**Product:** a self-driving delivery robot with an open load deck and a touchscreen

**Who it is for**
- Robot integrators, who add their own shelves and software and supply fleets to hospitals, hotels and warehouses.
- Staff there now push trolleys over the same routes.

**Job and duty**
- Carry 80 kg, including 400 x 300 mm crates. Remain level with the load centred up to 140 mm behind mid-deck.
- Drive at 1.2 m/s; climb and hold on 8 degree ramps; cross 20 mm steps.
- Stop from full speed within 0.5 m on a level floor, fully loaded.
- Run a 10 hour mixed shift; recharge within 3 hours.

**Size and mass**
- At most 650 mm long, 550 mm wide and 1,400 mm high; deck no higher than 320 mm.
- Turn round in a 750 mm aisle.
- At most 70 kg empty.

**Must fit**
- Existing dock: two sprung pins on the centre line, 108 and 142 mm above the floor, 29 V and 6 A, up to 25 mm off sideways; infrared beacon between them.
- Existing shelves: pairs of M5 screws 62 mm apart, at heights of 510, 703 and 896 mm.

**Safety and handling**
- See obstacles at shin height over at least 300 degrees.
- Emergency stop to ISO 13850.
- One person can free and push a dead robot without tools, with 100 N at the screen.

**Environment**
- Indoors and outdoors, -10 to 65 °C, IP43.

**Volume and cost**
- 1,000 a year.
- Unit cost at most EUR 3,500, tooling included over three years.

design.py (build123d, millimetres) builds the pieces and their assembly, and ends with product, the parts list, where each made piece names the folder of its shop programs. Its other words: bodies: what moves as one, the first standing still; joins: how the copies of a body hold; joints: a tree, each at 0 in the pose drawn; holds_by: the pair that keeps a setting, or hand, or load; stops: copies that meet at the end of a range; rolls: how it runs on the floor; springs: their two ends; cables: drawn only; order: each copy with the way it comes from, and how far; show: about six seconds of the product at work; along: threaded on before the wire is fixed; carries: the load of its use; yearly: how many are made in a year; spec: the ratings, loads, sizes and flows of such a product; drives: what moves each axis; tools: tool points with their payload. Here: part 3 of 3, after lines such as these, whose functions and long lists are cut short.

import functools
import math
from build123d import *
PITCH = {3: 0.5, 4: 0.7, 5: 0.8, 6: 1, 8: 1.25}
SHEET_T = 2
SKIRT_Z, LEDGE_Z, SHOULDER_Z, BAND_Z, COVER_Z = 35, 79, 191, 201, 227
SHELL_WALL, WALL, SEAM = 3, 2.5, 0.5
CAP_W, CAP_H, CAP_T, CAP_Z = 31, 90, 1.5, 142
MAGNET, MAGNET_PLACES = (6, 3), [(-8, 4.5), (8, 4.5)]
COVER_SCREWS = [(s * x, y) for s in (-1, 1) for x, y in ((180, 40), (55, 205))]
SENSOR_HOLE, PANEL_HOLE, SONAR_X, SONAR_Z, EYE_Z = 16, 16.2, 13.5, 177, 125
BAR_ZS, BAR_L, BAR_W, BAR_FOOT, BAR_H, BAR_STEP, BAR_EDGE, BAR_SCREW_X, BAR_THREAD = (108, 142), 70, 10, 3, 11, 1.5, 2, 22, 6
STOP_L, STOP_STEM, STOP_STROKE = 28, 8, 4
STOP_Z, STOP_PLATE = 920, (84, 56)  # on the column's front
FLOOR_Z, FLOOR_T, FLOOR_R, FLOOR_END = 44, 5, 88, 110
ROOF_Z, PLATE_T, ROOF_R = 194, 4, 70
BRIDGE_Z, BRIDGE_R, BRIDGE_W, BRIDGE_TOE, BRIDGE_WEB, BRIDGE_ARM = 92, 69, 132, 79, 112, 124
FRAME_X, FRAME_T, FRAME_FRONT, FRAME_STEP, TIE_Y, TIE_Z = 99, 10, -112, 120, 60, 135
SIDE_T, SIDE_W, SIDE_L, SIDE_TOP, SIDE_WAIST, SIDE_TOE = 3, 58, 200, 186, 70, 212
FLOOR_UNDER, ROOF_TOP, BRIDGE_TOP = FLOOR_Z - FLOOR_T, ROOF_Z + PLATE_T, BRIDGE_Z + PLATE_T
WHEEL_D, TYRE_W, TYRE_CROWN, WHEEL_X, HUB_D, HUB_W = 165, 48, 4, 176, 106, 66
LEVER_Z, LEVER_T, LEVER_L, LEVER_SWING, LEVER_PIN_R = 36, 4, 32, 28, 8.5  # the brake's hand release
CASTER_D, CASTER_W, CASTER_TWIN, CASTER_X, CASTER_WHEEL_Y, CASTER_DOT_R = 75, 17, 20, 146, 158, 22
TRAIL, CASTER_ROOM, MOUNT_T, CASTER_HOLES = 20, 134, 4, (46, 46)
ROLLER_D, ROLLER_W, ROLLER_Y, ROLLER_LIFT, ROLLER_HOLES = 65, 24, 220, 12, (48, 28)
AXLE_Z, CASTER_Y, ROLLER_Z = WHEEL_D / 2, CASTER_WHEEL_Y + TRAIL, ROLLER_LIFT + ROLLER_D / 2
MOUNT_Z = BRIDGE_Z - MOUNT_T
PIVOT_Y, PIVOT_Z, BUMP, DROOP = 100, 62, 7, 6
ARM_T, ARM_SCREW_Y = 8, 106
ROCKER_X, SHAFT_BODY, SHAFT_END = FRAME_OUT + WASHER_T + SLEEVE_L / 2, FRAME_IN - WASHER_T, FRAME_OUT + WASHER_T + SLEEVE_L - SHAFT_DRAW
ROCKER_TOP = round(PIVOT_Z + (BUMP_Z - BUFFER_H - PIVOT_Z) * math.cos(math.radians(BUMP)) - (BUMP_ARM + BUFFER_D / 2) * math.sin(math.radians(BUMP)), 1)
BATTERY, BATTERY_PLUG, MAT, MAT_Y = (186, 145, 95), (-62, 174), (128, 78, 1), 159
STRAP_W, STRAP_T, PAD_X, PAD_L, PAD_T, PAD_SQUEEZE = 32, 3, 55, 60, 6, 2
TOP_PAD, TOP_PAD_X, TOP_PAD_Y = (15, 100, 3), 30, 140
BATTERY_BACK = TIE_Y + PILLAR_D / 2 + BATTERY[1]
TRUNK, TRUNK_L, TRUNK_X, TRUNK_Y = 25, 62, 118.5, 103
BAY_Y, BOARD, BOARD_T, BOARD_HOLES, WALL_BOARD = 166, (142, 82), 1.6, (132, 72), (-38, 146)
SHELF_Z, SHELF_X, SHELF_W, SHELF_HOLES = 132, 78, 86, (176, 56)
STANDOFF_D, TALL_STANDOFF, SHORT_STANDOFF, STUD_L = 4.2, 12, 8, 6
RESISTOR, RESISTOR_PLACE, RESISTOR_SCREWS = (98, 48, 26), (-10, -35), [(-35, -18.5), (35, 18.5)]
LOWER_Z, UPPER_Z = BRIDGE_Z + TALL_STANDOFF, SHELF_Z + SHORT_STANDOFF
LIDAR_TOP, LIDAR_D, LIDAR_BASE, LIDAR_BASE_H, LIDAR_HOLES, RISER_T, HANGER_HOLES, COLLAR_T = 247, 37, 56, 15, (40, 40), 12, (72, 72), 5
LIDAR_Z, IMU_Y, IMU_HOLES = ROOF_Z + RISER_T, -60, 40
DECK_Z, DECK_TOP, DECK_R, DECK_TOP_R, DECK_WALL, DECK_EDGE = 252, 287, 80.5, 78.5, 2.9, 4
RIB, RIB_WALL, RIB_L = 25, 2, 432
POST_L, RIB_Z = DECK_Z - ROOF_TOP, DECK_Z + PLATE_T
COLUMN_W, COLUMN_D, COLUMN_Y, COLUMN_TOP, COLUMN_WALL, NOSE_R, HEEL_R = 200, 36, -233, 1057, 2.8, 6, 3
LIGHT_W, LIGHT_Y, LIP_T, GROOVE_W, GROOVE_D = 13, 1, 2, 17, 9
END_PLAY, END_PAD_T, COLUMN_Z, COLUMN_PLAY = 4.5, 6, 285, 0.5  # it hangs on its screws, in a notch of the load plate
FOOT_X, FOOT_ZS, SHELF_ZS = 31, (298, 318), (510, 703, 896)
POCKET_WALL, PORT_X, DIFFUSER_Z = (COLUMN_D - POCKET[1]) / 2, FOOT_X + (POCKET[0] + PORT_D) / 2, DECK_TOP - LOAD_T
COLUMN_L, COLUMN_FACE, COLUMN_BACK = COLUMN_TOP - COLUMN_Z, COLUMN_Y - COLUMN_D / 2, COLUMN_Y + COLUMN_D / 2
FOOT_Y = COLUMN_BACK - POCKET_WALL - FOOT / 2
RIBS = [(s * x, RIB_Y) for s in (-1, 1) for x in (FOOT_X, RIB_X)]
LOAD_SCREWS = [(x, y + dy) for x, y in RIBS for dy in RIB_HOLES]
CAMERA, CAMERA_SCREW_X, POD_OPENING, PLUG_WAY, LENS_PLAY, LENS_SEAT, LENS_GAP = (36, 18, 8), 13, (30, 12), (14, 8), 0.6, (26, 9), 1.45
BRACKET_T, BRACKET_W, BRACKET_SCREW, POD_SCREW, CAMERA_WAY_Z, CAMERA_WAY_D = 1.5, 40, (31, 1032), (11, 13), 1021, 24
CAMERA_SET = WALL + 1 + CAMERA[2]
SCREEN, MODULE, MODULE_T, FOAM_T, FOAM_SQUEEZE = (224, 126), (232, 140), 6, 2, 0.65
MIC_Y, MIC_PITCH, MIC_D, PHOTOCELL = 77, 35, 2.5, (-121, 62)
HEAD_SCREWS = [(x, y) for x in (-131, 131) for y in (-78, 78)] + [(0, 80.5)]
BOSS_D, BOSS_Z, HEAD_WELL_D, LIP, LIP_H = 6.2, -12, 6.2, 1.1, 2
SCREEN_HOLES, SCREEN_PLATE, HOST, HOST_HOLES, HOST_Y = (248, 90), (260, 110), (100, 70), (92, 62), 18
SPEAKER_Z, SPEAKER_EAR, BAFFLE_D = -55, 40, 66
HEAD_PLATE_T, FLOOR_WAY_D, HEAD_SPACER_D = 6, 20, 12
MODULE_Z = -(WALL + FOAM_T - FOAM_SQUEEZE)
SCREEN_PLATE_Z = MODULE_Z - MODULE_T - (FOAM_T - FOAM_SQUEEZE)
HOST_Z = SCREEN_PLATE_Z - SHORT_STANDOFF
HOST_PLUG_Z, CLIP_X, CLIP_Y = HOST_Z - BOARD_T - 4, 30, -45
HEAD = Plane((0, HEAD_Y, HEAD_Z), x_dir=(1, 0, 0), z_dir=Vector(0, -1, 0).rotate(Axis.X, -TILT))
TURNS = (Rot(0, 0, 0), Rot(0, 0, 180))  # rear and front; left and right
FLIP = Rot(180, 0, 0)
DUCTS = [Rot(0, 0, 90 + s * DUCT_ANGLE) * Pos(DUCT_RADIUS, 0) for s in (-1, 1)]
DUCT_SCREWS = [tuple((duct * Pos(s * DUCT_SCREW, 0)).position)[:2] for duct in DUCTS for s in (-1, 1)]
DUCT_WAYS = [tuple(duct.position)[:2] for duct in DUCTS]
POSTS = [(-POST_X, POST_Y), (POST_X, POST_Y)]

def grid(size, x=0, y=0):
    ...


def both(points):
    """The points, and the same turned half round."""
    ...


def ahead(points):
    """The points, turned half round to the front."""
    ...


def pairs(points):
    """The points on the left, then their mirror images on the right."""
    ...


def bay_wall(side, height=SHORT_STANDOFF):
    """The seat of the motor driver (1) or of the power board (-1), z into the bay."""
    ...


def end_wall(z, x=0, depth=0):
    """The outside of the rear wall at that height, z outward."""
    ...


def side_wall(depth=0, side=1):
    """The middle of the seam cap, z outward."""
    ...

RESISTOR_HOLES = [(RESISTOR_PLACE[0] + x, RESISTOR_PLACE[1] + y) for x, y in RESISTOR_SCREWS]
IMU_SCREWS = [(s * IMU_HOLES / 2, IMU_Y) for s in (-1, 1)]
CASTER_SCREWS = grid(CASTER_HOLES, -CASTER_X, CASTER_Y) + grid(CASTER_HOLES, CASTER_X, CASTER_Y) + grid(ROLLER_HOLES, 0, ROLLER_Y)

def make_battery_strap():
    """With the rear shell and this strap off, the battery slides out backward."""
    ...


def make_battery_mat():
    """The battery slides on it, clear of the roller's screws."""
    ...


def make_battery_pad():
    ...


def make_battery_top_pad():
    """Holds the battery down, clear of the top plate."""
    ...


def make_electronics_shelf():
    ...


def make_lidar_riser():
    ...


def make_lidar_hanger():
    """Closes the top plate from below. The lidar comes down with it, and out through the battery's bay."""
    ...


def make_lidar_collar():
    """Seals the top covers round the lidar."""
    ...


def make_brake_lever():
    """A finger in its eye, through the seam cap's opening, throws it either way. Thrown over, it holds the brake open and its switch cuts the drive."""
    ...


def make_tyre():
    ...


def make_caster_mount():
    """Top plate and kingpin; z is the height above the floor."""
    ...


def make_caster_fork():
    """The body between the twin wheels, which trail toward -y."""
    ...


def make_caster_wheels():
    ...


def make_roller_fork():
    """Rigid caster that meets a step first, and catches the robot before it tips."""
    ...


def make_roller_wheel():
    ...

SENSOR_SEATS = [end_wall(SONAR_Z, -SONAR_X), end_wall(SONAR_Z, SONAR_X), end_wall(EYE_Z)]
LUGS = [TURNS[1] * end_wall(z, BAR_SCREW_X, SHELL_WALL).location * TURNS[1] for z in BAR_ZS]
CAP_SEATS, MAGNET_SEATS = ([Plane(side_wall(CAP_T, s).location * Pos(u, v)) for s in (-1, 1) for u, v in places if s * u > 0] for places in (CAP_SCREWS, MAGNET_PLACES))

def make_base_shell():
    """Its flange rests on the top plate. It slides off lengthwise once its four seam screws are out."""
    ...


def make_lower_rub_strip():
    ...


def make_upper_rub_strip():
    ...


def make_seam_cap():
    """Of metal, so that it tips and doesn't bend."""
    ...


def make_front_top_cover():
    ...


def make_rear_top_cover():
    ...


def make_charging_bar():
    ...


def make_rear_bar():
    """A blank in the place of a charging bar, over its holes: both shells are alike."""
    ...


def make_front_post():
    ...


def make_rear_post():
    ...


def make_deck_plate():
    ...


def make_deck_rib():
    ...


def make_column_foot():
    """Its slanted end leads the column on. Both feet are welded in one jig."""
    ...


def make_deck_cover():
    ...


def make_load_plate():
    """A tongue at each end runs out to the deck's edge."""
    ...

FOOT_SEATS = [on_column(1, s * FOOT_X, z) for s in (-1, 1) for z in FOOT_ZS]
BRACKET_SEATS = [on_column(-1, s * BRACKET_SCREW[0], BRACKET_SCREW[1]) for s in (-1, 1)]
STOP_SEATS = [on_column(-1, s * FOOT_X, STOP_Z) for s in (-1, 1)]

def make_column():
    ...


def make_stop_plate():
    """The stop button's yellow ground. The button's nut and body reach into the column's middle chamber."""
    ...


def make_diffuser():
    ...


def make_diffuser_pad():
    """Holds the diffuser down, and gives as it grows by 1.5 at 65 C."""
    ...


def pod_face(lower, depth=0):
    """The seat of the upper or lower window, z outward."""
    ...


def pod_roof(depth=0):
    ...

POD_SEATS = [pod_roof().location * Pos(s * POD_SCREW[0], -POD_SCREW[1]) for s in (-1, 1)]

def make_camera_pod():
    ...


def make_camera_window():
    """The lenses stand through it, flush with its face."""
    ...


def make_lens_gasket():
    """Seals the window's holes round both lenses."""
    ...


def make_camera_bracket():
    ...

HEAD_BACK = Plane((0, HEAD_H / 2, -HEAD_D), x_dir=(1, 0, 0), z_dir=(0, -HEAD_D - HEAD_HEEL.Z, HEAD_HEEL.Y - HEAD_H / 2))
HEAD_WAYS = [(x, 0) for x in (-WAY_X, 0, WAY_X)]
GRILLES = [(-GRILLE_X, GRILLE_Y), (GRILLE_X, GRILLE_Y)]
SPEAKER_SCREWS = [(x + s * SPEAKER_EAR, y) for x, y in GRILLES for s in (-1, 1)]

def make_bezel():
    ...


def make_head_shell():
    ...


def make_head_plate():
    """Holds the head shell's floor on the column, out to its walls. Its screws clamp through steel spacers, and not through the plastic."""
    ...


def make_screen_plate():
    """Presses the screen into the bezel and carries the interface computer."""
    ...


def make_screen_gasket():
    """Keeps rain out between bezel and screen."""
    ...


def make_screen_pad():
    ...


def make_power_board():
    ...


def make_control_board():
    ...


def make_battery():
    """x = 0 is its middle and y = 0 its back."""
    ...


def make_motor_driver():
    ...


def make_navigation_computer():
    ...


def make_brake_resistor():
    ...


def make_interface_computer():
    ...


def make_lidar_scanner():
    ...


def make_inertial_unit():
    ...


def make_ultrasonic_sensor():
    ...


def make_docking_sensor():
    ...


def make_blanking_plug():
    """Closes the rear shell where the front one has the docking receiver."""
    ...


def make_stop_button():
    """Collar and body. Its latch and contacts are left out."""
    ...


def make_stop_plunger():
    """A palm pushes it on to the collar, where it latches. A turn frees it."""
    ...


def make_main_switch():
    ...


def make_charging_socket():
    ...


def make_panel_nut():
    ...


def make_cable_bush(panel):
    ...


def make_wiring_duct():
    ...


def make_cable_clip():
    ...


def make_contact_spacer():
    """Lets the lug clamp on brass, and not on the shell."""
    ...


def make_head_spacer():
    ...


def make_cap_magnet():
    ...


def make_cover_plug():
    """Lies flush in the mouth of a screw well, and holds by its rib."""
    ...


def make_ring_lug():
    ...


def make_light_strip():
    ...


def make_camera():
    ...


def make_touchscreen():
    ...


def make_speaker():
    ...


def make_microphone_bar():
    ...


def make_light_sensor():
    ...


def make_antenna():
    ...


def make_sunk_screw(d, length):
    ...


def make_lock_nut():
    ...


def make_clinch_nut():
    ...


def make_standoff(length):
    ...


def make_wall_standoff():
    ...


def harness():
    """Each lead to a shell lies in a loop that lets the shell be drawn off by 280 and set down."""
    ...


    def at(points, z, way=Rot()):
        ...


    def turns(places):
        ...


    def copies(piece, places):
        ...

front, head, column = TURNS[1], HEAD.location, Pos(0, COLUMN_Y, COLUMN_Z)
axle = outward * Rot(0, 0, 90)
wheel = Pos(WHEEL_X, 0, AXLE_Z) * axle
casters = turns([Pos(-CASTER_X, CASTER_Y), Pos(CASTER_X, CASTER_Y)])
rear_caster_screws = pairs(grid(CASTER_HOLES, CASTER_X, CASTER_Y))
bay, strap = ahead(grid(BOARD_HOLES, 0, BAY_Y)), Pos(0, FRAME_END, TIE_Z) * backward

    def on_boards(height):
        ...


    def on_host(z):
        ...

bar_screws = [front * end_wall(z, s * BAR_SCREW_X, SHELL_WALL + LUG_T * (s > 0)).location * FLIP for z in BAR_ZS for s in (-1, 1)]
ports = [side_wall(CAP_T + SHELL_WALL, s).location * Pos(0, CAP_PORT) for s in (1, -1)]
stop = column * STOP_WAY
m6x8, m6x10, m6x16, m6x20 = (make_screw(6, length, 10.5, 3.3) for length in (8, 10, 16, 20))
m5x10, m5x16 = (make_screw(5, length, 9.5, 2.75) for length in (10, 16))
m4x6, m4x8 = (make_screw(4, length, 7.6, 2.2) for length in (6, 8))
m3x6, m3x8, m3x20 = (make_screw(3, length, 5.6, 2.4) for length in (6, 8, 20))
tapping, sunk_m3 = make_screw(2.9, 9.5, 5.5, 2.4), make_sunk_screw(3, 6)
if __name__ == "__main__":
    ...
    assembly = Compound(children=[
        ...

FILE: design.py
        *copies(make_brake_lever(), turns([wheel * Rot(0, 0, -LEVER_SWING / 2)])),  # Brake lever
        *copies(make_tyre(), turns([wheel])),  # Tyre
        *copies(make_caster_mount(), casters),  # Caster mount
        *copies(make_caster_fork(), casters),  # Caster fork
        *copies(make_caster_wheels(), [place * Pos(0, -TRAIL, CASTER_D / 2) * axle for place in casters]),  # Caster wheels
        *copies(make_roller_fork(), [Pos(0, s * ROLLER_Y) for s in (-1, 1)]),  # Roller fork
        *copies(make_roller_wheel(), [Pos(0, s * ROLLER_Y, ROLLER_Z) * axle for s in (-1, 1)]),  # Roller wheel
        *copies(m6x8, at(grid(ROLLER_HOLES, 0, ROLLER_Y), MOUNT_Z, FLIP)),  # Roller screw
        *copies(m6x16, at(ahead(CASTER_SCREWS), BRIDGE_TOP)),  # Caster screw
        *copies(m6x20, at(rear_caster_screws, BRIDGE_Z + ARM_T)),  # Rear caster screw
        *copies(make_lock_nut(), at(ahead(CASTER_SCREWS) + rear_caster_screws, MOUNT_Z, FLIP)),  # Caster nut

        Pos(0, MAT_Y, BRIDGE_TOP) * make_battery_mat(),  # Battery mat-1
        Pos(0, BATTERY_BACK, BRIDGE_TOP + MAT[2]) * make_battery(),  # Battery-1
        strap * make_battery_strap(),  # Battery strap-1
        *copies(make_battery_pad(), [strap * Pos(s * PAD_X, 0, -PAD_T) for s in (1, -1)]),  # Battery pad
        *copies(make_battery_top_pad(), at(pairs([(TOP_PAD_X, TOP_PAD_Y)]), ROOF_Z)),  # Battery top pad
        *copies(m5x16, [strap * Pos(s * FRAME_X, 0, STRAP_T) for s in (1, -1)]),  # Strap screw
        ports[0] * make_charging_socket(),  # Charging socket-1
        ports[1] * make_main_switch(),  # Main switch-1
        Pos(*RESISTOR_PLACE, FLOOR_Z) * make_brake_resistor(),  # Brake resistor-1
        *copies(m4x8, at(RESISTOR_HOLES, FLOOR_Z + 3)),  # Resistor screw
        Pos(0, -BAY_Y) * make_electronics_shelf(),  # Electronics shelf-1
        *copies(m4x6, at(grid(SHELF_HOLES, 0, -BAY_Y), BRIDGE_TOP + SHEET_T)),  # Shelf screw
        *copies(make_wall_standoff(), on_boards(0)),  # Wall standoff
        *copies(make_standoff(TALL_STANDOFF), at(bay, BRIDGE_Z)),  # Tall standoff
        *copies(make_standoff(SHORT_STANDOFF), at(bay, SHELF_Z) + on_host(SCREEN_PLATE_Z)),  # Short standoff
        bay_wall(1).location * make_motor_driver(),  # Motor driver-1
        bay_wall(-1).location * make_power_board(),  # Power board-1

        front * Pos(0, BAY_Y, LOWER_Z) * make_control_board(),  # Control board-1
        front * Pos(0, BAY_Y, UPPER_Z) * make_navigation_computer(),  # Navigation computer-1
        *copies(m3x6, on_boards(SHORT_STANDOFF + BOARD_T) + at(bay, LOWER_Z + BOARD_T) + at(bay, UPPER_Z + BOARD_T) + on_host(HOST_Z - BOARD_T)),  # Board screw
        Pos(0, 0, ROOF_Z) * make_lidar_hanger(),  # Lidar hanger-1
        Pos(0, 0, ROOF_Z) * make_lidar_riser(),  # Lidar riser-1
        Pos(0, 0, LIDAR_Z) * make_lidar_scanner(),  # Lidar scanner-1
        Pos(0, 0, LIDAR_Z + LIDAR_BASE_H) * make_lidar_collar(),  # Lidar collar-1
        *copies(m3x20, at(grid(LIDAR_HOLES), ROOF_Z - PLATE_T, FLIP)),  # Lidar screw
        *copies(m4x8, at(grid(HANGER_HOLES), ROOF_Z - PLATE_T, FLIP)),  # Hanger screw
        *copies(make_cable_bush(PLATE_T), at(DUCT_WAYS, ROOF_Z, FLIP) + at([(0, 0)], ROOF_Z - PLATE_T, FLIP) + at(DUCT_WAYS, RIB_Z)),  # Cable bush
        *copies(make_wiring_duct(), at(pairs([(TRUNK_X, TRUNK_Y)]), ROOF_Z - TRUNK / 2)),  # Wiring duct
        Pos(0, IMU_Y, ROOF_Z) * FLIP * make_inertial_unit(),  # Inertial unit-1
        *copies(m3x6, at(IMU_SCREWS, ROOF_Z - 2, FLIP)),  # Inertial unit screw

        *copies(make_base_shell(), TURNS),  # Base shell
        *copies(make_lower_rub_strip(), TURNS),  # Lower rub strip
        *copies(make_upper_rub_strip(), TURNS),  # Upper rub strip
        *copies(sunk_m3, turns([seat.location for seat in CAP_SEATS])),  # Seam screw
        *copies(make_seam_cap(), turns([side_wall(CAP_T).location])),  # Seam cap
        *copies(make_cap_magnet(), turns([side_wall(CAP_T + MAGNET[1]).location * Pos(*p) for p in MAGNET_PLACES])),  # Cap magnet
        front * make_front_top_cover(),  # Front top cover-1
        make_rear_top_cover(),  # Rear top cover-1
        *copies(m4x6, turns(at(COVER_SCREWS, ROOF_TOP + WALL))),  # Cover screw
        *copies(make_cover_plug(), turns(at(COVER_SCREWS, COVER_Z))),  # Cover plug
        *copies(make_ultrasonic_sensor(), turns([seat.location for seat in SENSOR_SEATS[:2]])),  # Ultrasonic sensor
        end_wall(EYE_Z).location * make_blanking_plug(),  # Blanking plug-1
        front * end_wall(EYE_Z).location * make_docking_sensor(),  # Docking sensor-1
        *copies(make_panel_nut(), turns([end_wall(EYE_Z, 0, SHELL_WALL).location]) + [port * Pos(0, 0, -SIDE_T) for port in ports] + [stop]),  # Panel nut
        *copies(make_charging_bar(), [front * end_wall(z).location for z in BAR_ZS]),  # Charging bar
        *copies(make_contact_spacer(), LUGS),  # Contact spacer
        *copies(make_ring_lug(), LUGS),  # Ring lug
        *copies(m3x8, bar_screws),  # Bar screw
        *copies(make_rear_bar(), [end_wall(z).location for z in BAR_ZS]),  # Rear bar

        *copies(make_front_post(), at(POSTS, ROOF_TOP)),  # Front post
        *copies(make_rear_post(), [Pos(0, 0, ROOF_TOP) * duct for duct in DUCTS]),  # Rear post
        *copies(m6x16, at(POSTS + DUCT_SCREWS, ROOF_Z, FLIP) + at(POSTS + DUCT_SCREWS, RIB_Z)),  # Post screw
        make_deck_plate(),  # Deck plate-1
        *copies(make_deck_rib(), at(RIBS, RIB_Z + RIB / 2)),  # Deck rib
        *copies(make_column_foot(), at([(-FOOT_X, FOOT_Y), (FOOT_X, FOOT_Y)], RIB_Z)),  # Column foot
        make_deck_cover(),  # Deck cover-1
        make_load_plate(),  # Load plate-1
        *copies(make_sunk_screw(4, 35), at(LOAD_SCREWS, DECK_TOP)),  # Load plate screw

        column * make_column(),  # Column-1
        *copies(make_sunk_screw(5, 12), [column * seat for seat in FOOT_SEATS]),  # Column screw
        stop * make_stop_plate(),  # Stop plate-1
        stop * Pos(0, 0, SHEET_T) * make_stop_button(),  # Stop button-1
        stop * Pos(0, 0, SHEET_T) * make_stop_plunger(),  # Stop plunger-1
        *copies(m4x8, [column * seat * Pos(0, 0, SHEET_T) for seat in STOP_SEATS]),  # Stop plate screw
        *copies(make_diffuser(), [column * Pos(0, LIGHT_Y) * turn * Pos(COLUMN_W / 2, 0, DIFFUSER_Z - COLUMN_Z) for turn in TURNS]),  # Diffuser
        *copies(make_diffuser_pad(), [column * Pos(0, LIGHT_Y) * turn * Pos((COLUMN_W - GROOVE_D - LIP_T) / 2, 0, COLUMN_L - END_PAD_T) for turn in TURNS]),  # Diffuser pad
        *copies(make_light_strip(), [column * Pos(0, LIGHT_Y) * turn * Pos(COLUMN_W / 2 - GROOVE_D, 0, 10) for turn in TURNS]),  # Light strip
        make_camera_bracket(),  # Camera bracket-1
        *copies(m4x8, [column * seat * Pos(0, 0, BRACKET_T) for seat in BRACKET_SEATS]),  # Camera bracket screw
        *copies(make_camera(), [pod_face(k, CAMERA_SET).location for k in (0, 1)]),  # Camera
        *copies(m3x6, [pod_face(k, CAMERA_SET + BRACKET_T).location * Pos(s * CAMERA_SCREW_X, 0) * FLIP for k in (0, 1) for s in (-1, 1)]),  # Camera screw
        make_camera_pod(),  # Camera pod-1
        *copies(make_clinch_nut(), [seat * Pos(0, 0, -WALL - BRACKET_T) * FLIP for seat in POD_SEATS]),  # Pod nut
        *copies(sunk_m3, POD_SEATS),  # Pod screw
        *copies(make_camera_window(), [pod_face(k).location for k in (0, 1)]),  # Camera window
        *copies(make_lens_gasket(), [pod_face(k, FOAM_T).location for k in (0, 1)]),  # Lens gasket

        head * make_head_shell(),  # Head shell-1
        *copies(make_head_spacer(), at([(-PORT_X, COLUMN_Y), (PORT_X, COLUMN_Y)], COLUMN_TOP)),  # Head spacer
        Pos(0, COLUMN_Y, COLUMN_TOP + WALL) * make_head_plate(),  # Head plate-1
        *copies(m6x20, at([(-PORT_X, COLUMN_Y), (PORT_X, COLUMN_Y)], COLUMN_TOP + WALL + HEAD_PLATE_T)),  # Head screw
        *copies(make_cable_bush(HEAD_PLATE_T), at([(x, COLUMN_Y) for x, _ in HEAD_WAYS], COLUMN_TOP + WALL + HEAD_PLATE_T)),  # Head cable bush
        *copies(make_speaker(), [head * p for p in at(GRILLES, SPEAKER_Z)]),  # Speaker
        *copies(tapping, [head * p for p in at(SPEAKER_SCREWS, SPEAKER_Z + 2)]),  # Speaker screw
        *copies(make_antenna(), [head * HEAD_BACK.offset(-WALL).location * Pos(s * 60, 28) for s in (-1, 1)]),  # Antenna
        head * make_bezel(),  # Bezel-1
        head * Pos(0, 0, -WALL - FOAM_T) * make_screen_gasket(),  # Screen gasket-1
        head * Pos(0, 0, MODULE_Z) * make_touchscreen(),  # Touchscreen-1
        head * Pos(0, 0, SCREEN_PLATE_Z) * make_screen_pad(),  # Screen pad-1
        head * Pos(0, 0, SCREEN_PLATE_Z) * make_screen_plate(),  # Screen plate-1
        *copies(tapping, [head * p for p in at(grid(SCREEN_HOLES), SCREEN_PLATE_Z - SHEET_T, FLIP)]),  # Screen plate screw
        head * Pos(0, HOST_Y, HOST_Z) * FLIP * make_interface_computer(),  # Interface computer-1
        *copies(make_cable_clip(), [head * p for p in at([(-CLIP_X, CLIP_Y), (CLIP_X, CLIP_Y)], SCREEN_PLATE_Z - SHEET_T, FLIP)]),  # Cable clip
        head * Pos(0, MIC_Y, -WALL) * make_microphone_bar(),  # Microphone bar-1
        head * Pos(*PHOTOCELL, -WALL) * make_light_sensor(),  # Light sensor-1
        *copies(tapping, [head * p for p in at(HEAD_SCREWS, BOSS_Z - 2, FLIP)]),  # Bezel screw
    ])

WHITE, GREY, BLACK = "#e9e7e2 plastic", "#8b8b89 plastic", "black plastic"
WHITE_COAT, ZINC, ABS = "#e9e7e2 paint", "zinc steel", "ABS V0"
STEEL, SHEET, ALUMINIUM, BAR_STEEL = "mild steel S235", "steel DC01", "aluminium 6061-T6", "free-cutting steel 11SMnPb30"
MOTOR = "6.5 inch brushless hub motor 24 V 250 W, direct drive, 9 N m rated, 24 N m peak, with 1024-line encoder, Hall sensors, thermistor and a spring-applied 12 N m brake with a latching release lever and its normally closed switch"
CASTER, ROLLER = "twin-wheel swivel caster 75 mm, ball race, 80 kg, plate 60 x 60 with holes 46 x 46", "rigid caster 65 mm, 50 kg, plate with holes 48 x 28"
STOP = "emergency stop button to ISO 13850 for a 16 mm hole, red 40 mm palm head, latching, turn to free, 28 mm deep, IP65, two direct-opening normally closed contacts 24 V 2 A"
UP, DOWN, REAR = [0, 0, 1], [0, 0, -1], [0, 1, 0]


def made(name, material, finish, **more):
    return {name: {"folder": name.lower().replace(" ", "_"), "material": material, "finish": finish, **more}}


def unit(name, bought, material, finish, grams, **more):
    return {name: {"bought": bought, "material": material, "finish": finish, "grams": grams, **more}}


def threads(d, points, start, end, pitch=None, male=False):
    return [{"male": male, "d": d, "pitch": pitch or PITCH[d], "from": [x, y, start], "to": [x, y, end]} for x, y in points]


def standard(bought, *names, finish=ZINC):
    return {name: {"bought": bought, "finish": finish} for name in names}


def n(name, *numbers):
    return [f"{name}-{k}" for k in numbers]


def span(name, first, last):
    return n(name, *range(first, last + 1))


def put(names, way=UP, travel=40):
    return {"put": [names] if isinstance(names, str) else names, "from": [round(v, 4) for v in way], "travel": travel}


def thread_in(names, *moves):
    return {"put": names, "path": [[round(v, 2) for v in move] for move in moves]}


def group(name, *steps):
    return {"group": name, "steps": list(steps)}


def four(name, k):
    return span(name, 4 * k - 3, 4 * k)


def caster(k):
    return [f"Caster mount-{k}", f"Caster fork-{k}", f"Caster wheels-{k}"]


def caster_nuts(first, last, end):
    return [thread_in(n("Caster nut", *range(first + i, last + 1, 2)), [0, 50 * (2 * i - 1) * end, 0], [0, 0, -100]) for i in (0, 1)]


def side_modules(k, s, board, port):
    """What is built aside for the left (1) or right (2) side."""
    out, inward = Vector(s, 0, 0), Vector(-s, 0, 0)
    return [group(f"wall {k}", put(f"Frame wall-{k}"), put(f"Edge guard-{k}"), put(four("Wall standoff", k), inward), put(board, inward), put(four("Board screw", k), inward)),
            group(f"rocker {k}", put(f"Rocker-{k}"), put(f"Pivot bush-{2 * k - 1}", out), put(f"Pivot bush-{2 * k}", inward), put(f"Spring spigot-{k + 2}"), put(f"Spigot screw-{k + 2}")),
            group(f"arm {k}", put(f"Caster arm-{k}"), put(caster(3 - k), DOWN), *caster_nuts(9 + 4 * k, 12 + 4 * k, 1), put(four("Rear caster screw", k))),
            group(f"bracket {k}", put(f"Side bracket-{k}"), put(port, side_wall(0, s).z_dir), put(f"Panel nut-{k + 2}", -side_wall(0, s).z_dir)),
            group(f"cap {k}", put(f"Seam cap-{k}"), put(n("Cap magnet", 2 * k - 1, 2 * k), -side_wall(0, s).z_dir))]


def hang_rocker(k, s):
    return [put(name, [s, 0, 0], 60) for name in (f"Tie screw-{k}", f"Shaft washer-{2 * k}", f"Pivot sleeve-{k}", f"@rocker {k}", f"End washer-{k}", f"Pivot screw-{k}")]


def fit_wheel(k, s):
    """From the side, under its arch; clamp and side bracket are screwed from below."""
    return [put([f"Motor stator-{k}", f"Motor rotor-{k}", f"Tyre-{k}", f"Brake lever-{k}", *n("Motor bearing", 2 * k - 1, 2 * k)], [s, 0, 0], 150),
            put(f"Axle clamp-{k}", DOWN, 50), put(four("Clamp screw", k), DOWN, 60), put(f"@bracket {k}", [s, 0, 0]), put(n("Side bracket screw", 2 * k - 1, 2 * k), DOWN)]


def shell_module(k, *fittings):
    out = wall_way(k)
    return group(f"shell {k}", put(f"Base shell-{k}"), put(f"Lower rub strip-{k}", UP, 140), put(f"Upper rub strip-{k}"), put(n("Ultrasonic sensor", 2 * k - 1, 2 * k), out), *fittings, put(f"Panel nut-{k}", -out))


def wall_way(k):
    return end_wall(EYE_Z).z_dir.rotate(Axis.Z, 180 * (k - 1))


SIDES = ((1, "left", 1), (2, "right", -1))
CASTERS = [(1, "rear right", -1, 1), (2, "rear left", 1, 1), (3, "front left", 1, -1), (4, "front right", -1, -1)]
OUT = HEAD.z_dir

product = {
    "name": "Mobile delivery transport robot, 80 kg carrier",
    "yearly": 1000,
    "pieces": {
        **made("Bottom plate", STEEL, "black paint"), **made("Top plate", STEEL, "black paint"), **made("Caster bridge", STEEL, ZINC), **made("Rear bridge", STEEL, ZINC),
        **made("Frame wall", ALUMINIUM, "aluminium"), **made("Cross tie", BAR_STEEL, ZINC), **made("Wheel arch", "aluminium 5052-H32", "aluminium"),
        **made("Long pillar", BAR_STEEL, ZINC), **made("Short pillar", BAR_STEEL, ZINC), **made("Side bracket", SHEET, ZINC),
        **made("Rocker", ALUMINIUM, "aluminium"), **made("Axle clamp", "steel C45", ZINC), **made("Caster arm", "structural steel S355", ZINC), **made("Pivot shaft", "steel C45", ZINC),
        **made("End washer", STEEL, ZINC), **made("Rocker spring", "spring steel", "blackened steel"), **made("Spring spigot", STEEL, ZINC),
        **made("Battery strap", SHEET, ZINC), **made("Battery pad", "foam", "black foam"), **made("Battery top pad", "foam", "black foam"), **made("Electronics shelf", SHEET, ZINC),
        **made("Power board", "FR4", "green"), **made("Control board", "FR4", "green"),
        **made("Lidar riser", ALUMINIUM, "aluminium"), **made("Lidar hanger", ALUMINIUM, "aluminium"), **made("Lidar collar", "foam", "black foam"),
        **made("Base shell", ABS, WHITE), **made("Seam cap", "aluminium 5052-H32", WHITE_COAT), **made("Front top cover", ABS, GREY), **made("Rear top cover", ABS, GREY),
        **made("Charging bar", "brass C360", "nickel"), **made("Rear bar", "ABS", "#b4b4b2 plastic"),
        **made("Front post", BAR_STEEL, "black paint"), **made("Rear post", ALUMINIUM, "black paint"),
        **made("Deck plate", STEEL, "black paint"), **made("Deck rib", STEEL, "black paint"), **made("Column foot", STEEL, "black paint"),
        **made("Deck cover", ABS, WHITE), **made("Load plate", STEEL, WHITE_COAT),
        **made("Column", "aluminium 6063-T6", WHITE_COAT), **made("Diffuser", "PC", "#a9ecec plastic"), **made("Diffuser pad", "foam", "white foam"),
        **made("Stop plate", SHEET, "#f2c200 paint"), **made("Camera bracket", SHEET, ZINC), **made("Camera pod", ABS, WHITE), **made("Camera window", "acrylic", BLACK), **made("Lens gasket", "foam", "black foam"),
        **made("Head shell", ABS, WHITE), **made("Bezel", ABS, WHITE), **made("Head plate", STEEL, ZINC),
        **made("Screen plate", "aluminium 5052-H32", "aluminium"), **made("Screen pad", "foam", "black foam"), **made("Screen gasket", "foam", "black foam"), **made("Battery mat", "PVC", BLACK),

        **unit("Motor stator", MOTOR, "steel", "steel", 2400), **unit("Motor rotor", MOTOR, "aluminium", "black paint", 1400),
        **unit("Motor bearing", MOTOR, "steel", "steel", 40), **unit("Tyre", MOTOR, "rubber", "black rubber", 390), **unit("Brake lever", MOTOR, "steel", "#c0281e paint", 25),
        **unit("Caster mount", CASTER, "steel", ZINC, 150),
        **unit("Caster fork", CASTER, "zinc", "black paint", 290), **unit("Caster wheels", CASTER, "PA6", "#2a2a2a plastic", 220),
        **unit("Roller fork", ROLLER, "steel", "black paint", 170),
        **unit("Roller wheel", ROLLER, "PA6", "#2a2a2a plastic", 90),
        **unit("Pivot sleeve", "inner ring IR 17 x 20 x 30.5, hardened and ground", "bearing steel 100Cr6", "steel", 21),
        **unit("Pivot bush", "flanged plain bush 20 x 23 x 11.5, ISO 3547, tinned steel back with PTFE lining", "steel", "tin", 12),
        **unit("Rocker buffer", "rubber buffer 20 x 15, 70 Shore A, with an M6 x 6 stud", "rubber", "black rubber", 10, threads=threads(6, [(0, 0)], 0, -STUD_L, male=True)),
        **unit("Battery", "lithium iron phosphate battery pack 24 V 15 Ah, IP66, with protection board (BMS) and thermistor", "ABS", "#2456a8 plastic", 4200),
        **unit("Main switch", "latching push switch 16 mm, 5 A 30 V DC, IP67, with lead", "stainless steel 304", "stainless steel", 16, threads=threads(16, [(0, 0)], 0, -18, 1, True)),
        **unit("Charging socket", "three-pole charging socket M16 x 1, 10 A 30 V DC, IP67, with a lead of 2 x 1.5 mm2 and a pilot core", "PA6", BLACK, 14, threads=threads(16, [(0, 0)], 0, -18, 1, True)),
        **unit("Motor driver", "two-channel hub motor servo driver 24 V, 2 x 15 A, 30 A peak, CAN, brake chopper, two brake outputs with a supply input of their own, with heat sink", "aluminium", "black anodised aluminium", 430),
        **unit("Brake resistor", "wirewound braking resistor 4.7 ohm 100 W in an aluminium case, with thermal cut-out and lead", "aluminium", "gold anodised aluminium", 150),
        **unit("Navigation computer", "fanless navigation computer 12 V 12 W, with heat sink", "aluminium", "dark grey paint", 560),
        **unit("Interface computer", "Android interface board 12 V 5 W with 4G, Wi-Fi, Bluetooth, audio amplifier, two LED strip outputs and heat sink", "FR4", "#1c5a34 plastic", 85),
        **unit("Lidar scanner", "360 degree lidar scanner 40 m, 5 V 2 W", "PC", BLACK, 115, threads=threads(3, grid(LIDAR_HOLES), 0, 7)),
        **unit("Inertial unit", "six-axis inertial measurement unit 5 V", "aluminium", "#c0281e paint", 28),
        **unit("Ultrasonic sensor", "ultrasonic range sensor 5 V, in a rubber sleeve for a 16 mm hole", "rubber", "#3a3a3a plastic", 9),
        **unit("Docking sensor", "infrared docking receiver 5 V, M16 x 1", "PC", BLACK, 8, threads=threads(16, [(0, 0)], 0, -18, 1, True)),
        **unit("Stop button", STOP, "PA6", BLACK, 16, threads=threads(16, [(0, 0)], 0, -STOP_L, 1, True)), **unit("Stop plunger", STOP, "PA6", "#d0201a plastic", 8),
        **unit("Blanking plug", "blanking plug M16 x 1, IP67", "PA6", "#b4b4b2 plastic", 3, threads=threads(16, [(0, 0)], 0, -10, 1, True)),
        **unit("Panel nut", "panel nut M16 x 1", "PA6", BLACK, 1, threads=threads(16, [(0, 0)], 0, -3, 1)),
        **unit("Cable bush", "snap-in cable bushing for an 18 mm hole in 4 mm plate", "PA6", BLACK, 1), **unit("Cover plug", "flush ribbed hole plug 10 mm", "rubber EPDM", "#8b8b89 rubber", 0.4),
        **unit("Head cable bush", "snap-in cable bushing for an 18 mm hole in 6 mm plate", "PA6", BLACK, 1),
        **unit("Wiring duct", "slotted wiring duct 25 x 25 with lid, self-adhesive, cut to length", "PVC", GREY, 9), **unit("Cable clip", "self-adhesive stand-off clip for 5 mm cable", "PA6", BLACK, 1),
        **unit("Edge guard", "self-adhesive edge protection profile for 10 mm plate, from the roll", "rubber EPDM", "black rubber", 3),
        **unit("Wall standoff", "hexagon standoff M3 x 8, male and female", "brass", "nickel", 2,
               threads=threads(3, [(0, 0)], 0, -STUD_L, male=True) + threads(3, [(0, 0)], SHORT_STANDOFF, SHORT_STANDOFF - STUD_L)),
        **unit("Head spacer", "steel spacer 12 x 6.4 x 2.5", "steel", ZINC, 1.6),
        **unit("Contact spacer", "brass spacer 5 x 3.2 x 3, tinned", "brass", "tin", 0.3),
        **unit("Ring lug", "crimp ring terminal M3, 1.5 mm2", "copper", "tin", 1),
        **unit("Lower rub strip", "self-adhesive EPDM edge profile 6 x 4, from the roll", "rubber EPDM", "#8b8b89 rubber", 18),
        **unit("Upper rub strip", "self-adhesive EPDM edge profile 5 x 5, from the roll", "rubber EPDM", "#8b8b89 rubber", 16),
        **unit("Light strip", "addressable LED strip 12 V 3 W, 10 mm, self-adhesive", "FR4", "white plastic", 14),
        **unit("Camera", "depth and colour camera module, USB 5 V 1 W", "aluminium", BLACK, 14, threads=threads(3, both([(CAMERA_SCREW_X, 0)]), 0, 6)),
        **unit("Touchscreen", "10.1 inch touchscreen module 1280 x 720, 3 W", "glass", "#0c0c0e plastic", 340),
        **unit("Speaker", "loudspeaker 66 mm, 4 ohm 5 W", "steel", BLACK, 70),
        **unit("Microphone bar", "four-microphone linear array, self-adhesive gasket", "FR4", BLACK, 6),
        **unit("Light sensor", "ambient light sensor module, self-adhesive", "FR4", BLACK, 1),
        **unit("Antenna", "self-adhesive flexible antenna, 4G and Wi-Fi", "FR4", BLACK, 2),

        # Screws into tapped metal carry a nylon locking patch, which their standard names leave out
        **standard("ISO7380 M6x16", "Bottom screw", "Pillar screw", "Top screw", "Post screw", "Caster screw"),
        **standard("ISO7380 M6x20", "Clamp screw", "Arm screw", "Rear caster screw", "Tie screw", "Head screw"), **standard("ISO7380 M6x10", "Spigot screw"), **standard("ISO7380 M6x8", "Roller screw"),
        **standard("ISO7380 M8x16", "Pivot screw"), **standard("ISO7089 M16", "Shaft washer"),
        **standard("ISO7380 M5x10", "Bridge screw"), **standard("ISO7380 M5x16", "Wall screw", "Strap screw"),
        **standard("ISO7380 M4x6", "Arch screw", "Shelf screw", "Cover screw"), **standard("ISO7380 M4x8", "Side bracket screw", "Camera bracket screw", "Hanger screw", "Resistor screw", "Stop plate screw"),
        **standard("ISO10642 M5x12", "Column screw", finish="black zinc flake steel"),
        **standard("ISO10642 M4x35", "Load plate screw", finish="stainless steel"), **standard("ISO10642 M3x6", "Seam screw", "Pod screw", finish="stainless steel"),
        **standard("ISO7040 M6", "Caster nut"), **standard("CLINCH M3", "Pod nut"), **standard("MAGNET 6x3", "Cap magnet", finish="nickel"),
        **standard("ISO7045 M3x6", "Board screw", "Inertial unit screw", "Camera screw"), **standard("ISO7045 M3x8", "Bar screw"), **standard("ISO7045 M3x20", "Lidar screw"),
        **standard("TAPPING 2.9x9.5", "Speaker screw", "Screen plate screw", "Bezel screw", finish="black zinc flake steel"),
        **standard(f"STANDOFF M3x{TALL_STANDOFF}", "Tall standoff"), **standard(f"STANDOFF M3x{SHORT_STANDOFF}", "Short standoff"),
    },
    "bodies": {
        "frame": ["Bottom plate-1"],
        **{f"{side} rocker": [f"Rocker-{k}", *n("Pivot bush", 2 * k - 1, 2 * k), f"Spring spigot-{k + 2}", f"Spigot screw-{k + 2}", f"Axle clamp-{k}", *four("Clamp screw", k),
                              f"Motor stator-{k}", *n("Motor bearing", 2 * k - 1, 2 * k), f"Caster arm-{k}", *four("Arm screw", k), f"Caster mount-{3 - k}", *four("Rear caster screw", k),
                              *four("Caster nut", k + 3)] for k, side, _ in SIDES},
        **{f"{side} wheel": [f"Motor rotor-{k}", f"Tyre-{k}"] for k, side, _ in SIDES},
        **{f"{side} brake lever": [f"Brake lever-{k}"] for k, side, _ in SIDES},
        **{f"{corner} fork": [f"Caster fork-{k}"] for k, corner, *_ in CASTERS},
        **{f"{corner} caster": [f"Caster wheels-{k}"] for k, corner, *_ in CASTERS},
        "front roller": ["Roller wheel-1"], "rear roller": ["Roller wheel-2"], "stop plunger": ["Stop plunger-1"],
    },
    "joins": [
        *[[f"Pivot bush-{k}", f"Rocker-{(k + 1) // 2}", "press"] for k in range(1, 5)],
        *[[f"Tall standoff-{k}", "Caster bridge-1", "press"] for k in range(1, 5)],
        *[[f"Short standoff-{k}", "Electronics shelf-1" if k <= 4 else "Screen plate-1", "press"] for k in range(1, 9)],
        *[[f"Ultrasonic sensor-{k}", f"Base shell-{(k + 1) // 2}", "press"] for k in range(1, 5)],
        *[[f"Cable bush-{k}", f"{plate}-1", "snap"] for k, plate in enumerate(2 * ["Top plate"] + ["Lidar hanger"] + 2 * ["Deck plate"], 1)],
        *[[f"Head cable bush-{k}", "Head plate-1", "snap"] for k in (1, 2, 3)],
        *[[f"Cover plug-{k}", "Rear top cover-1" if k <= len(COVER_SCREWS) else "Front top cover-1", "press"] for k in range(1, 9)],
        *[[f"Pod nut-{k}", "Camera bracket-1", "press"] for k in (1, 2)],
        *[[f"Cap magnet-{k}", f"{name}-{(k + 1) // 2}", how] for k in range(1, 5) for name, how in (("Seam cap", "glue"), ("Side bracket", "magnet"))],
        # MIG stitch welds of the deck frame
        *[[name, "Deck plate-1", "weld"] for name in span("Deck rib", 1, 4) + span("Column foot", 1, 2)], ["Column foot-1", "Deck rib-1", "weld"], ["Column foot-2", "Deck rib-3", "weld"],
        # Acrylic adhesive tape
        *[[f"{name}-{k}", base.format(k), "glue"] for k in (1, 2) for name, base in (
            ("Lower rub strip", "Base shell-{}"), ("Upper rub strip", "Base shell-{}"), ("Rear bar", "Base shell-1"), ("Battery pad", "Battery strap-1"), ("Battery top pad", "Top plate-1"), ("Edge guard", "Frame wall-{}"),
            ("Light strip", "Column-1"), ("Camera window", "Camera pod-1"), ("Lens gasket", "Camera window-{}"), ("Antenna", "Head shell-1"), ("Wiring duct", "Top plate-1"), ("Cable clip", "Screen plate-1"))],
        ["Screen pad-1", "Screen plate-1", "glue"], ["Screen gasket-1", "Bezel-1", "glue"], ["Microphone bar-1", "Bezel-1", "glue"], ["Light sensor-1", "Bezel-1", "glue"],
        ["Lidar collar-1", "Lidar scanner-1", "glue"], ["Battery mat-1", "Rear bridge-1", "glue"],
    ],
    "joints": [
        *[{"name": f"{side} rocker", "type": "hinge", "on": "frame", "moves": f"{side} rocker", "at": [s * ROCKER_X, PIVOT_Y, PIVOT_Z], "axis": [1, 0, 0], "range": [-BUMP, DROOP]} for _, side, s in SIDES],
        *[{"name": f"{side} wheel", "type": "hinge", "on": f"{side} rocker", "moves": f"{side} wheel", "at": [s * WHEEL_X, 0, AXLE_Z], "axis": [1, 0, 0]} for _, side, s in SIDES],
        *[{"name": f"{side} brake release", "type": "hinge", "on": f"{side} rocker", "moves": f"{side} brake lever", "at": [s * (WHEEL_X + LEVER_Z), 0, AXLE_Z], "axis": [s, 0, 0], "range": [0, LEVER_SWING],
           "holds_by": [f"Brake lever-{k}", f"Motor stator-{k}"]} for k, side, s in SIDES],
        *[{"name": f"{corner} swivel", "type": "hinge", "on": corner.replace("rear ", "") + " rocker" if j > 0 else "frame", "moves": f"{corner} fork", "at": [i * CASTER_X, j * CASTER_Y, MOUNT_Z - MOUNT_T], "axis": UP}
          for _, corner, i, j in CASTERS],
        *[{"name": f"{corner} caster", "type": "hinge", "on": f"{corner} fork", "moves": f"{corner} caster", "at": [i * CASTER_X, j * CASTER_WHEEL_Y, CASTER_D / 2], "axis": [1, 0, 0]} for _, corner, i, j in CASTERS],
        *[{"name": f"{end} roller", "type": "hinge", "on": "frame", "moves": f"{end} roller", "at": [0, s * ROLLER_Y, ROLLER_Z], "axis": [1, 0, 0]} for end, s in (("front", -1), ("rear", 1))],
        {"name": "stop button", "type": "slide", "on": "frame", "moves": "stop plunger", "at": [0, COLUMN_FACE - SHEET_T, STOP_Z], "axis": REAR, "range": [0, STOP_STROKE],
         "holds_by": ["Stop plunger-1", "Stop button-1"]},
    ],
    "stops": [
        *[{"joint": f"{side} rocker", "at": end, "between": [f"Rocker-{k}", f"Rocker buffer-{k + 2 * (end < 0)}"]} for k, side, _ in SIDES for end in (-BUMP, DROOP)],
        *[{"joint": f"{side} brake release", "at": end, "between": [f"Brake lever-{k}", f"Motor stator-{k}"]} for k, side, _ in SIDES for end in (0, LEVER_SWING)],
        *[{"joint": "stop button", "at": end, "between": ["Stop plunger-1", "Stop button-1"]} for end in (0, STOP_STROKE)],
    ],
    "springs": [{"copy": f"Rocker spring-{k}", "from": [f"{side} rocker", [s * ROCKER_X, 0, ROCKER_TOP]], "to": ["frame", [s * ROCKER_X, 0, ROOF_Z]]} for k, side, s in SIDES],
    # 1.2 m/s. Loaded, 8 degrees ask 9 N m of each motor and 8 of each brake
    "drives": [{"joint": f"{side} wheel", "by": [f"Motor stator-{k}", f"Motor rotor-{k}"], "rated": 9, "peak": 24, "speed": 834, "brake": True} for k, side, _ in SIDES],
    "rolls": {"along": [0, -1, 0], "wheels": [[f"{side} wheel", f"Tyre-{k}"] for k, side, _ in SIDES] + [[f"{corner} caster", f"Caster wheels-{k}"] for k, corner, *_ in CASTERS]},
    "tools": [{"on": "Load plate-1", "at": [0, 0, DECK_TOP], "payload_kg": 80}],
    "carries": [{"on": ["Load plate-1"], "newtons": 785}],
    # Supply rails:
    #   24 V, 25 A: battery > main fuse > two stop relays in series > motor driver > both hub motors (three phases, brake, Hall sensors, encoder and thermistor in one cable each).
    #     The driver's chopper burns in the brake resistor what the battery won't take back.
    #   24 V, 5 A: main fuse > logic fuse > main switch > converters, and through the stop button to the relays' coils and the driver's brake input
    #   29 V, 6 A: charging bars or 10 A charging socket > two Schottky diodes each > 10 A fuse > battery, which so charges when flat or switched off; bars and socket are dead off the charger
    #   12 V, 5 A, from the power board: navigation computer 14 W, interface computer with all of the head and both light strips 26 W
    #   5 V, 1 A, from the power board: control board, ultrasonic sensors, docking sensor, inertial unit
    #   5 V over USB: lidar (navigation computer); cameras, touchscreen, microphones, light sensor (interface computer, which also drives the speakers)
    # Each contact of the stop button feeds one relay's coil, and the second also the brakes, which so close whatever the relays do.
    # The first relay's coil is fed through the switches of both brake levers, and the cord's plug, which ties the socket's pilot to minus, shuts off its transistor:
    #   with a brake released or the cord in, the drive has no supply, whatever the software does. The control board reads button, levers, pilot and the socket's volts.
    # The control board closes the first relay on a precharge resistor, then the second, and sees a welded contact by the drive voltage. It commands the driver over CAN.
    #   After a stop it closes them again only when the button is freed and the start is confirmed on the touchscreen, which also has a stop key.
    # Each cable with several cores is drawn as one, and without its keyed plugs; the three up the column part at in-line plugs in its foot,
    #   those of the wheels just inside the frame walls, and those of the side brackets over the wheel arches
    "cables": harness(),
    "order": [
        *side_modules(1, 1, "Motor driver-1", "Charging socket-1"), *side_modules(2, -1, "Power board-1", "Main switch-1"),
        group("chassis", put("Pivot shaft-1"), put("Shaft washer-1", [1, 0, 0], 60), put("Shaft washer-3", [-1, 0, 0], 60), put("@wall 1", [1, 0, 0], 60), put("@wall 2", [-1, 0, 0], 60), put("Cross tie-1", REAR, 170),
              *hang_rocker(1, 1), *hang_rocker(2, -1)),
        group("rear bridge", put("Rear bridge-1"), put(["Roller fork-2", "Roller wheel-2"], DOWN), put(span("Roller screw", 1, 4), DOWN), put("Battery mat-1")),
        group("shelf", put("Electronics shelf-1"), put(span("Short standoff", 1, 4), DOWN), put("Navigation computer-1"), put(four("Board screw", 4))),
        group("front bridge", put("Caster bridge-1"), put(span("Tall standoff", 1, 4), DOWN), put(span("Long pillar", 1, 4)), put(span("Pillar screw", 1, 4), DOWN),
              put(caster(3), DOWN), put(caster(4), DOWN), put(["Roller fork-1", "Roller wheel-1"], DOWN), *caster_nuts(1, 12, -1), put(span("Caster screw", 1, 12)),
              put("Control board-1"), put(four("Board screw", 3)), put("@shelf", UP, 60), put(span("Shelf screw", 1, 4))),
        group("strap", put("Battery strap-1"), put(span("Battery pad", 1, 2), [0, -1, 0])),
        group("lidar", put("Lidar hanger-1"), put("Cable bush-3", DOWN), put("Lidar riser-1"), put("Lidar scanner-1"), put(span("Lidar screw", 1, 4), DOWN), put("Lidar collar-1")),

        group("roof", put("Top plate-1"), put(span("Wiring duct", 1, 2) + span("Cable bush", 1, 2) + span("Battery top pad", 1, 2) + span("Short pillar", 3, 4) + span("Spring spigot", 1, 2), DOWN),
              put(span("Front post", 1, 2) + span("Rear post", 1, 2) + span("Top screw", 5, 6)), put(span("Post screw", 1, 6) + span("Spigot screw", 1, 2) + span("Rocker buffer", 3, 4), DOWN),
              put("@lidar", DOWN, 60), put("Inertial unit-1", DOWN), put(span("Hanger screw", 1, 4) + span("Inertial unit screw", 1, 2), DOWN)),
        shell_module(1, put(span("Rear bar", 1, 2), wall_way(1)), put("Blanking plug-1", wall_way(1))),
        shell_module(2, put(span("Charging bar", 1, 2), wall_way(2)), put(span("Contact spacer", 1, 2), -wall_way(2)), put(span("Ring lug", 1, 2), -wall_way(2)), put(span("Bar screw", 1, 4), -wall_way(2)), put("Docking sensor-1", wall_way(2))),
        group("deck frame", put("Deck plate-1"), put(span("Column foot", 1, 2)), put(span("Deck rib", 1, 4))),
        group("cameras", put("Camera bracket-1"), put(span("Pod nut", 1, 2), -pod_roof().z_dir, 5), *[step for k in (0, 1) for step in (put(f"Camera-{k + 1}", pod_face(k).z_dir), put(n("Camera screw", 2 * k + 1, 2 * k + 2), -pod_face(k).z_dir, 8))]),
        *[group(f"window {k + 1}", put(f"Camera window-{k + 1}"), put(f"Lens gasket-{k + 1}", -pod_face(k).z_dir)) for k in (0, 1)],
        group("stop", put("Stop plate-1"), put(["Stop button-1", "Stop plunger-1"], [0, -1, 0]), put("Panel nut-5", REAR)),
        group("column", put("Column-1"), put("@stop", [0, -1, 0]), put(span("Stop plate screw", 1, 2), [0, -1, 0]), put("Light strip-1", [1, 0, 0]), put("Light strip-2", [-1, 0, 0]), put(span("Diffuser", 1, 2), UP, COLUMN_L), put(span("Diffuser pad", 1, 2)), put("@cameras", [0, -1, 0]),
              put(span("Camera bracket screw", 1, 2), [0, -1, 0]), put("Camera pod-1", [0, -1, 0], 50), put(span("Pod screw", 1, 2), pod_roof().z_dir),
              *[put(f"@window {k + 1}", pod_face(k).z_dir) for k in (0, 1)]),
        group("screen plate", put("Screen plate-1"), put(span("Short standoff", 5, 8), OUT), put("Screen pad-1", OUT), put("Interface computer-1", -OUT), put(span("Board screw", 17, 20) + span("Cable clip", 1, 2), -OUT)),
        group("face", put("Bezel-1"), put("Screen gasket-1", -OUT), put(["Touchscreen-1", "Microphone bar-1", "Light sensor-1"], -OUT), put("@screen plate", -OUT), put(span("Screen plate screw", 1, 4), -OUT)),

        put("Bottom plate-1"), put(span("Short pillar", 1, 2) + span("Rocker buffer", 1, 2) + ["Brake resistor-1"]), put(span("Bottom screw", 1, 2), DOWN), put(span("Resistor screw", 1, 2)),
        put("@rear bridge", UP, 100), put("@front bridge", UP, 100), put(span("Bridge screw", 1, 4) + span("Pillar screw", 5, 6)),
        put("@chassis", UP, 200), put(span("Wall screw", 1, 10), DOWN), put(span("Wheel arch", 1, 2), UP, 140), put(span("Arch screw", 1, 4)),
        put("@arm 1", REAR, 120), put("@arm 2", REAR, 120), put(span("Arm screw", 1, 8)), put(span("Rocker spring", 1, 2), UP, 90),
        # The harness is laid and plugged in while the frame is still open. Without their wheels, the rockers lie on their lower buffers, and the springs are all but slack
        put("@roof", UP, 80), put(span("Top screw", 1, 4) + span("Wall screw", 11, 18)),
        put("Front top cover-1", UP, 60), put("Rear top cover-1", UP, 60), put(span("Cover screw", 1, 8)), put(span("Cover plug", 1, 8)),
        put("@deck frame"), put(span("Post screw", 7, 12) + span("Cable bush", 4, 5)), put("Deck cover-1", UP, 140), put("Load plate-1", UP, 110), put(span("Load plate screw", 1, len(LOAD_SCREWS))),
        put("@column", UP, 110), put(span("Column screw", 1, 4), [0, 1, 0]),
        put("Head shell-1"), thread_in(span("Head spacer", 1, 2), [0, 0, 12], OUT * 90), put("Head plate-1", OUT, 80), thread_in(span("Head screw", 1, 2), [0, 0, 25], OUT * 90), thread_in(span("Head cable bush", 1, 3), [0, 0, 12], OUT * 90), put(span("Speaker", 1, 2) + span("Antenna", 1, 2), OUT, 60), put(span("Speaker screw", 1, 4), OUT),
        put("@face", OUT), put(span("Bezel screw", 1, 5), -OUT, 60),
        # Wheels, battery and shells go on last, and come off first for service
        *fit_wheel(1, 1), *fit_wheel(2, -1),
        put("Battery-1", REAR, 190), put("@strap", REAR), put(span("Strap screw", 1, 2), REAR),
        put("@shell 1", [0, 1, 0], 280), put("@shell 2", [0, -1, 0], 280),
        put(n("Seam screw", 3, 4, 5, 6), side_wall().z_dir), put(n("Seam screw", 1, 2, 7, 8), side_wall(0, -1).z_dir), *[put(f"@cap {k}", side_wall(0, s).z_dir) for k, _, s in SIDES],
    ],
    "show": [
        {"light": True, "seconds": 0.5},
        {"move": {"rear right swivel": 180, "rear left swivel": -180}, "seconds": 0.7},
        {"move": {"roll": 700}, "seconds": 2},
        {"move": {"rear right swivel": 0, "rear left swivel": 0, "front left swivel": 180, "front right swivel": -180}, "seconds": 0.7},
        {"move": {"roll": 0}, "seconds": 2},
    ],
    "spec": {"size": [573, 490, 1240], "grams": 58000, "volts": 24, "watts": 36, "run_hours": 10, "ip": 43, "use": "indoor, outdoor", "celsius": [-10, 65]},
}
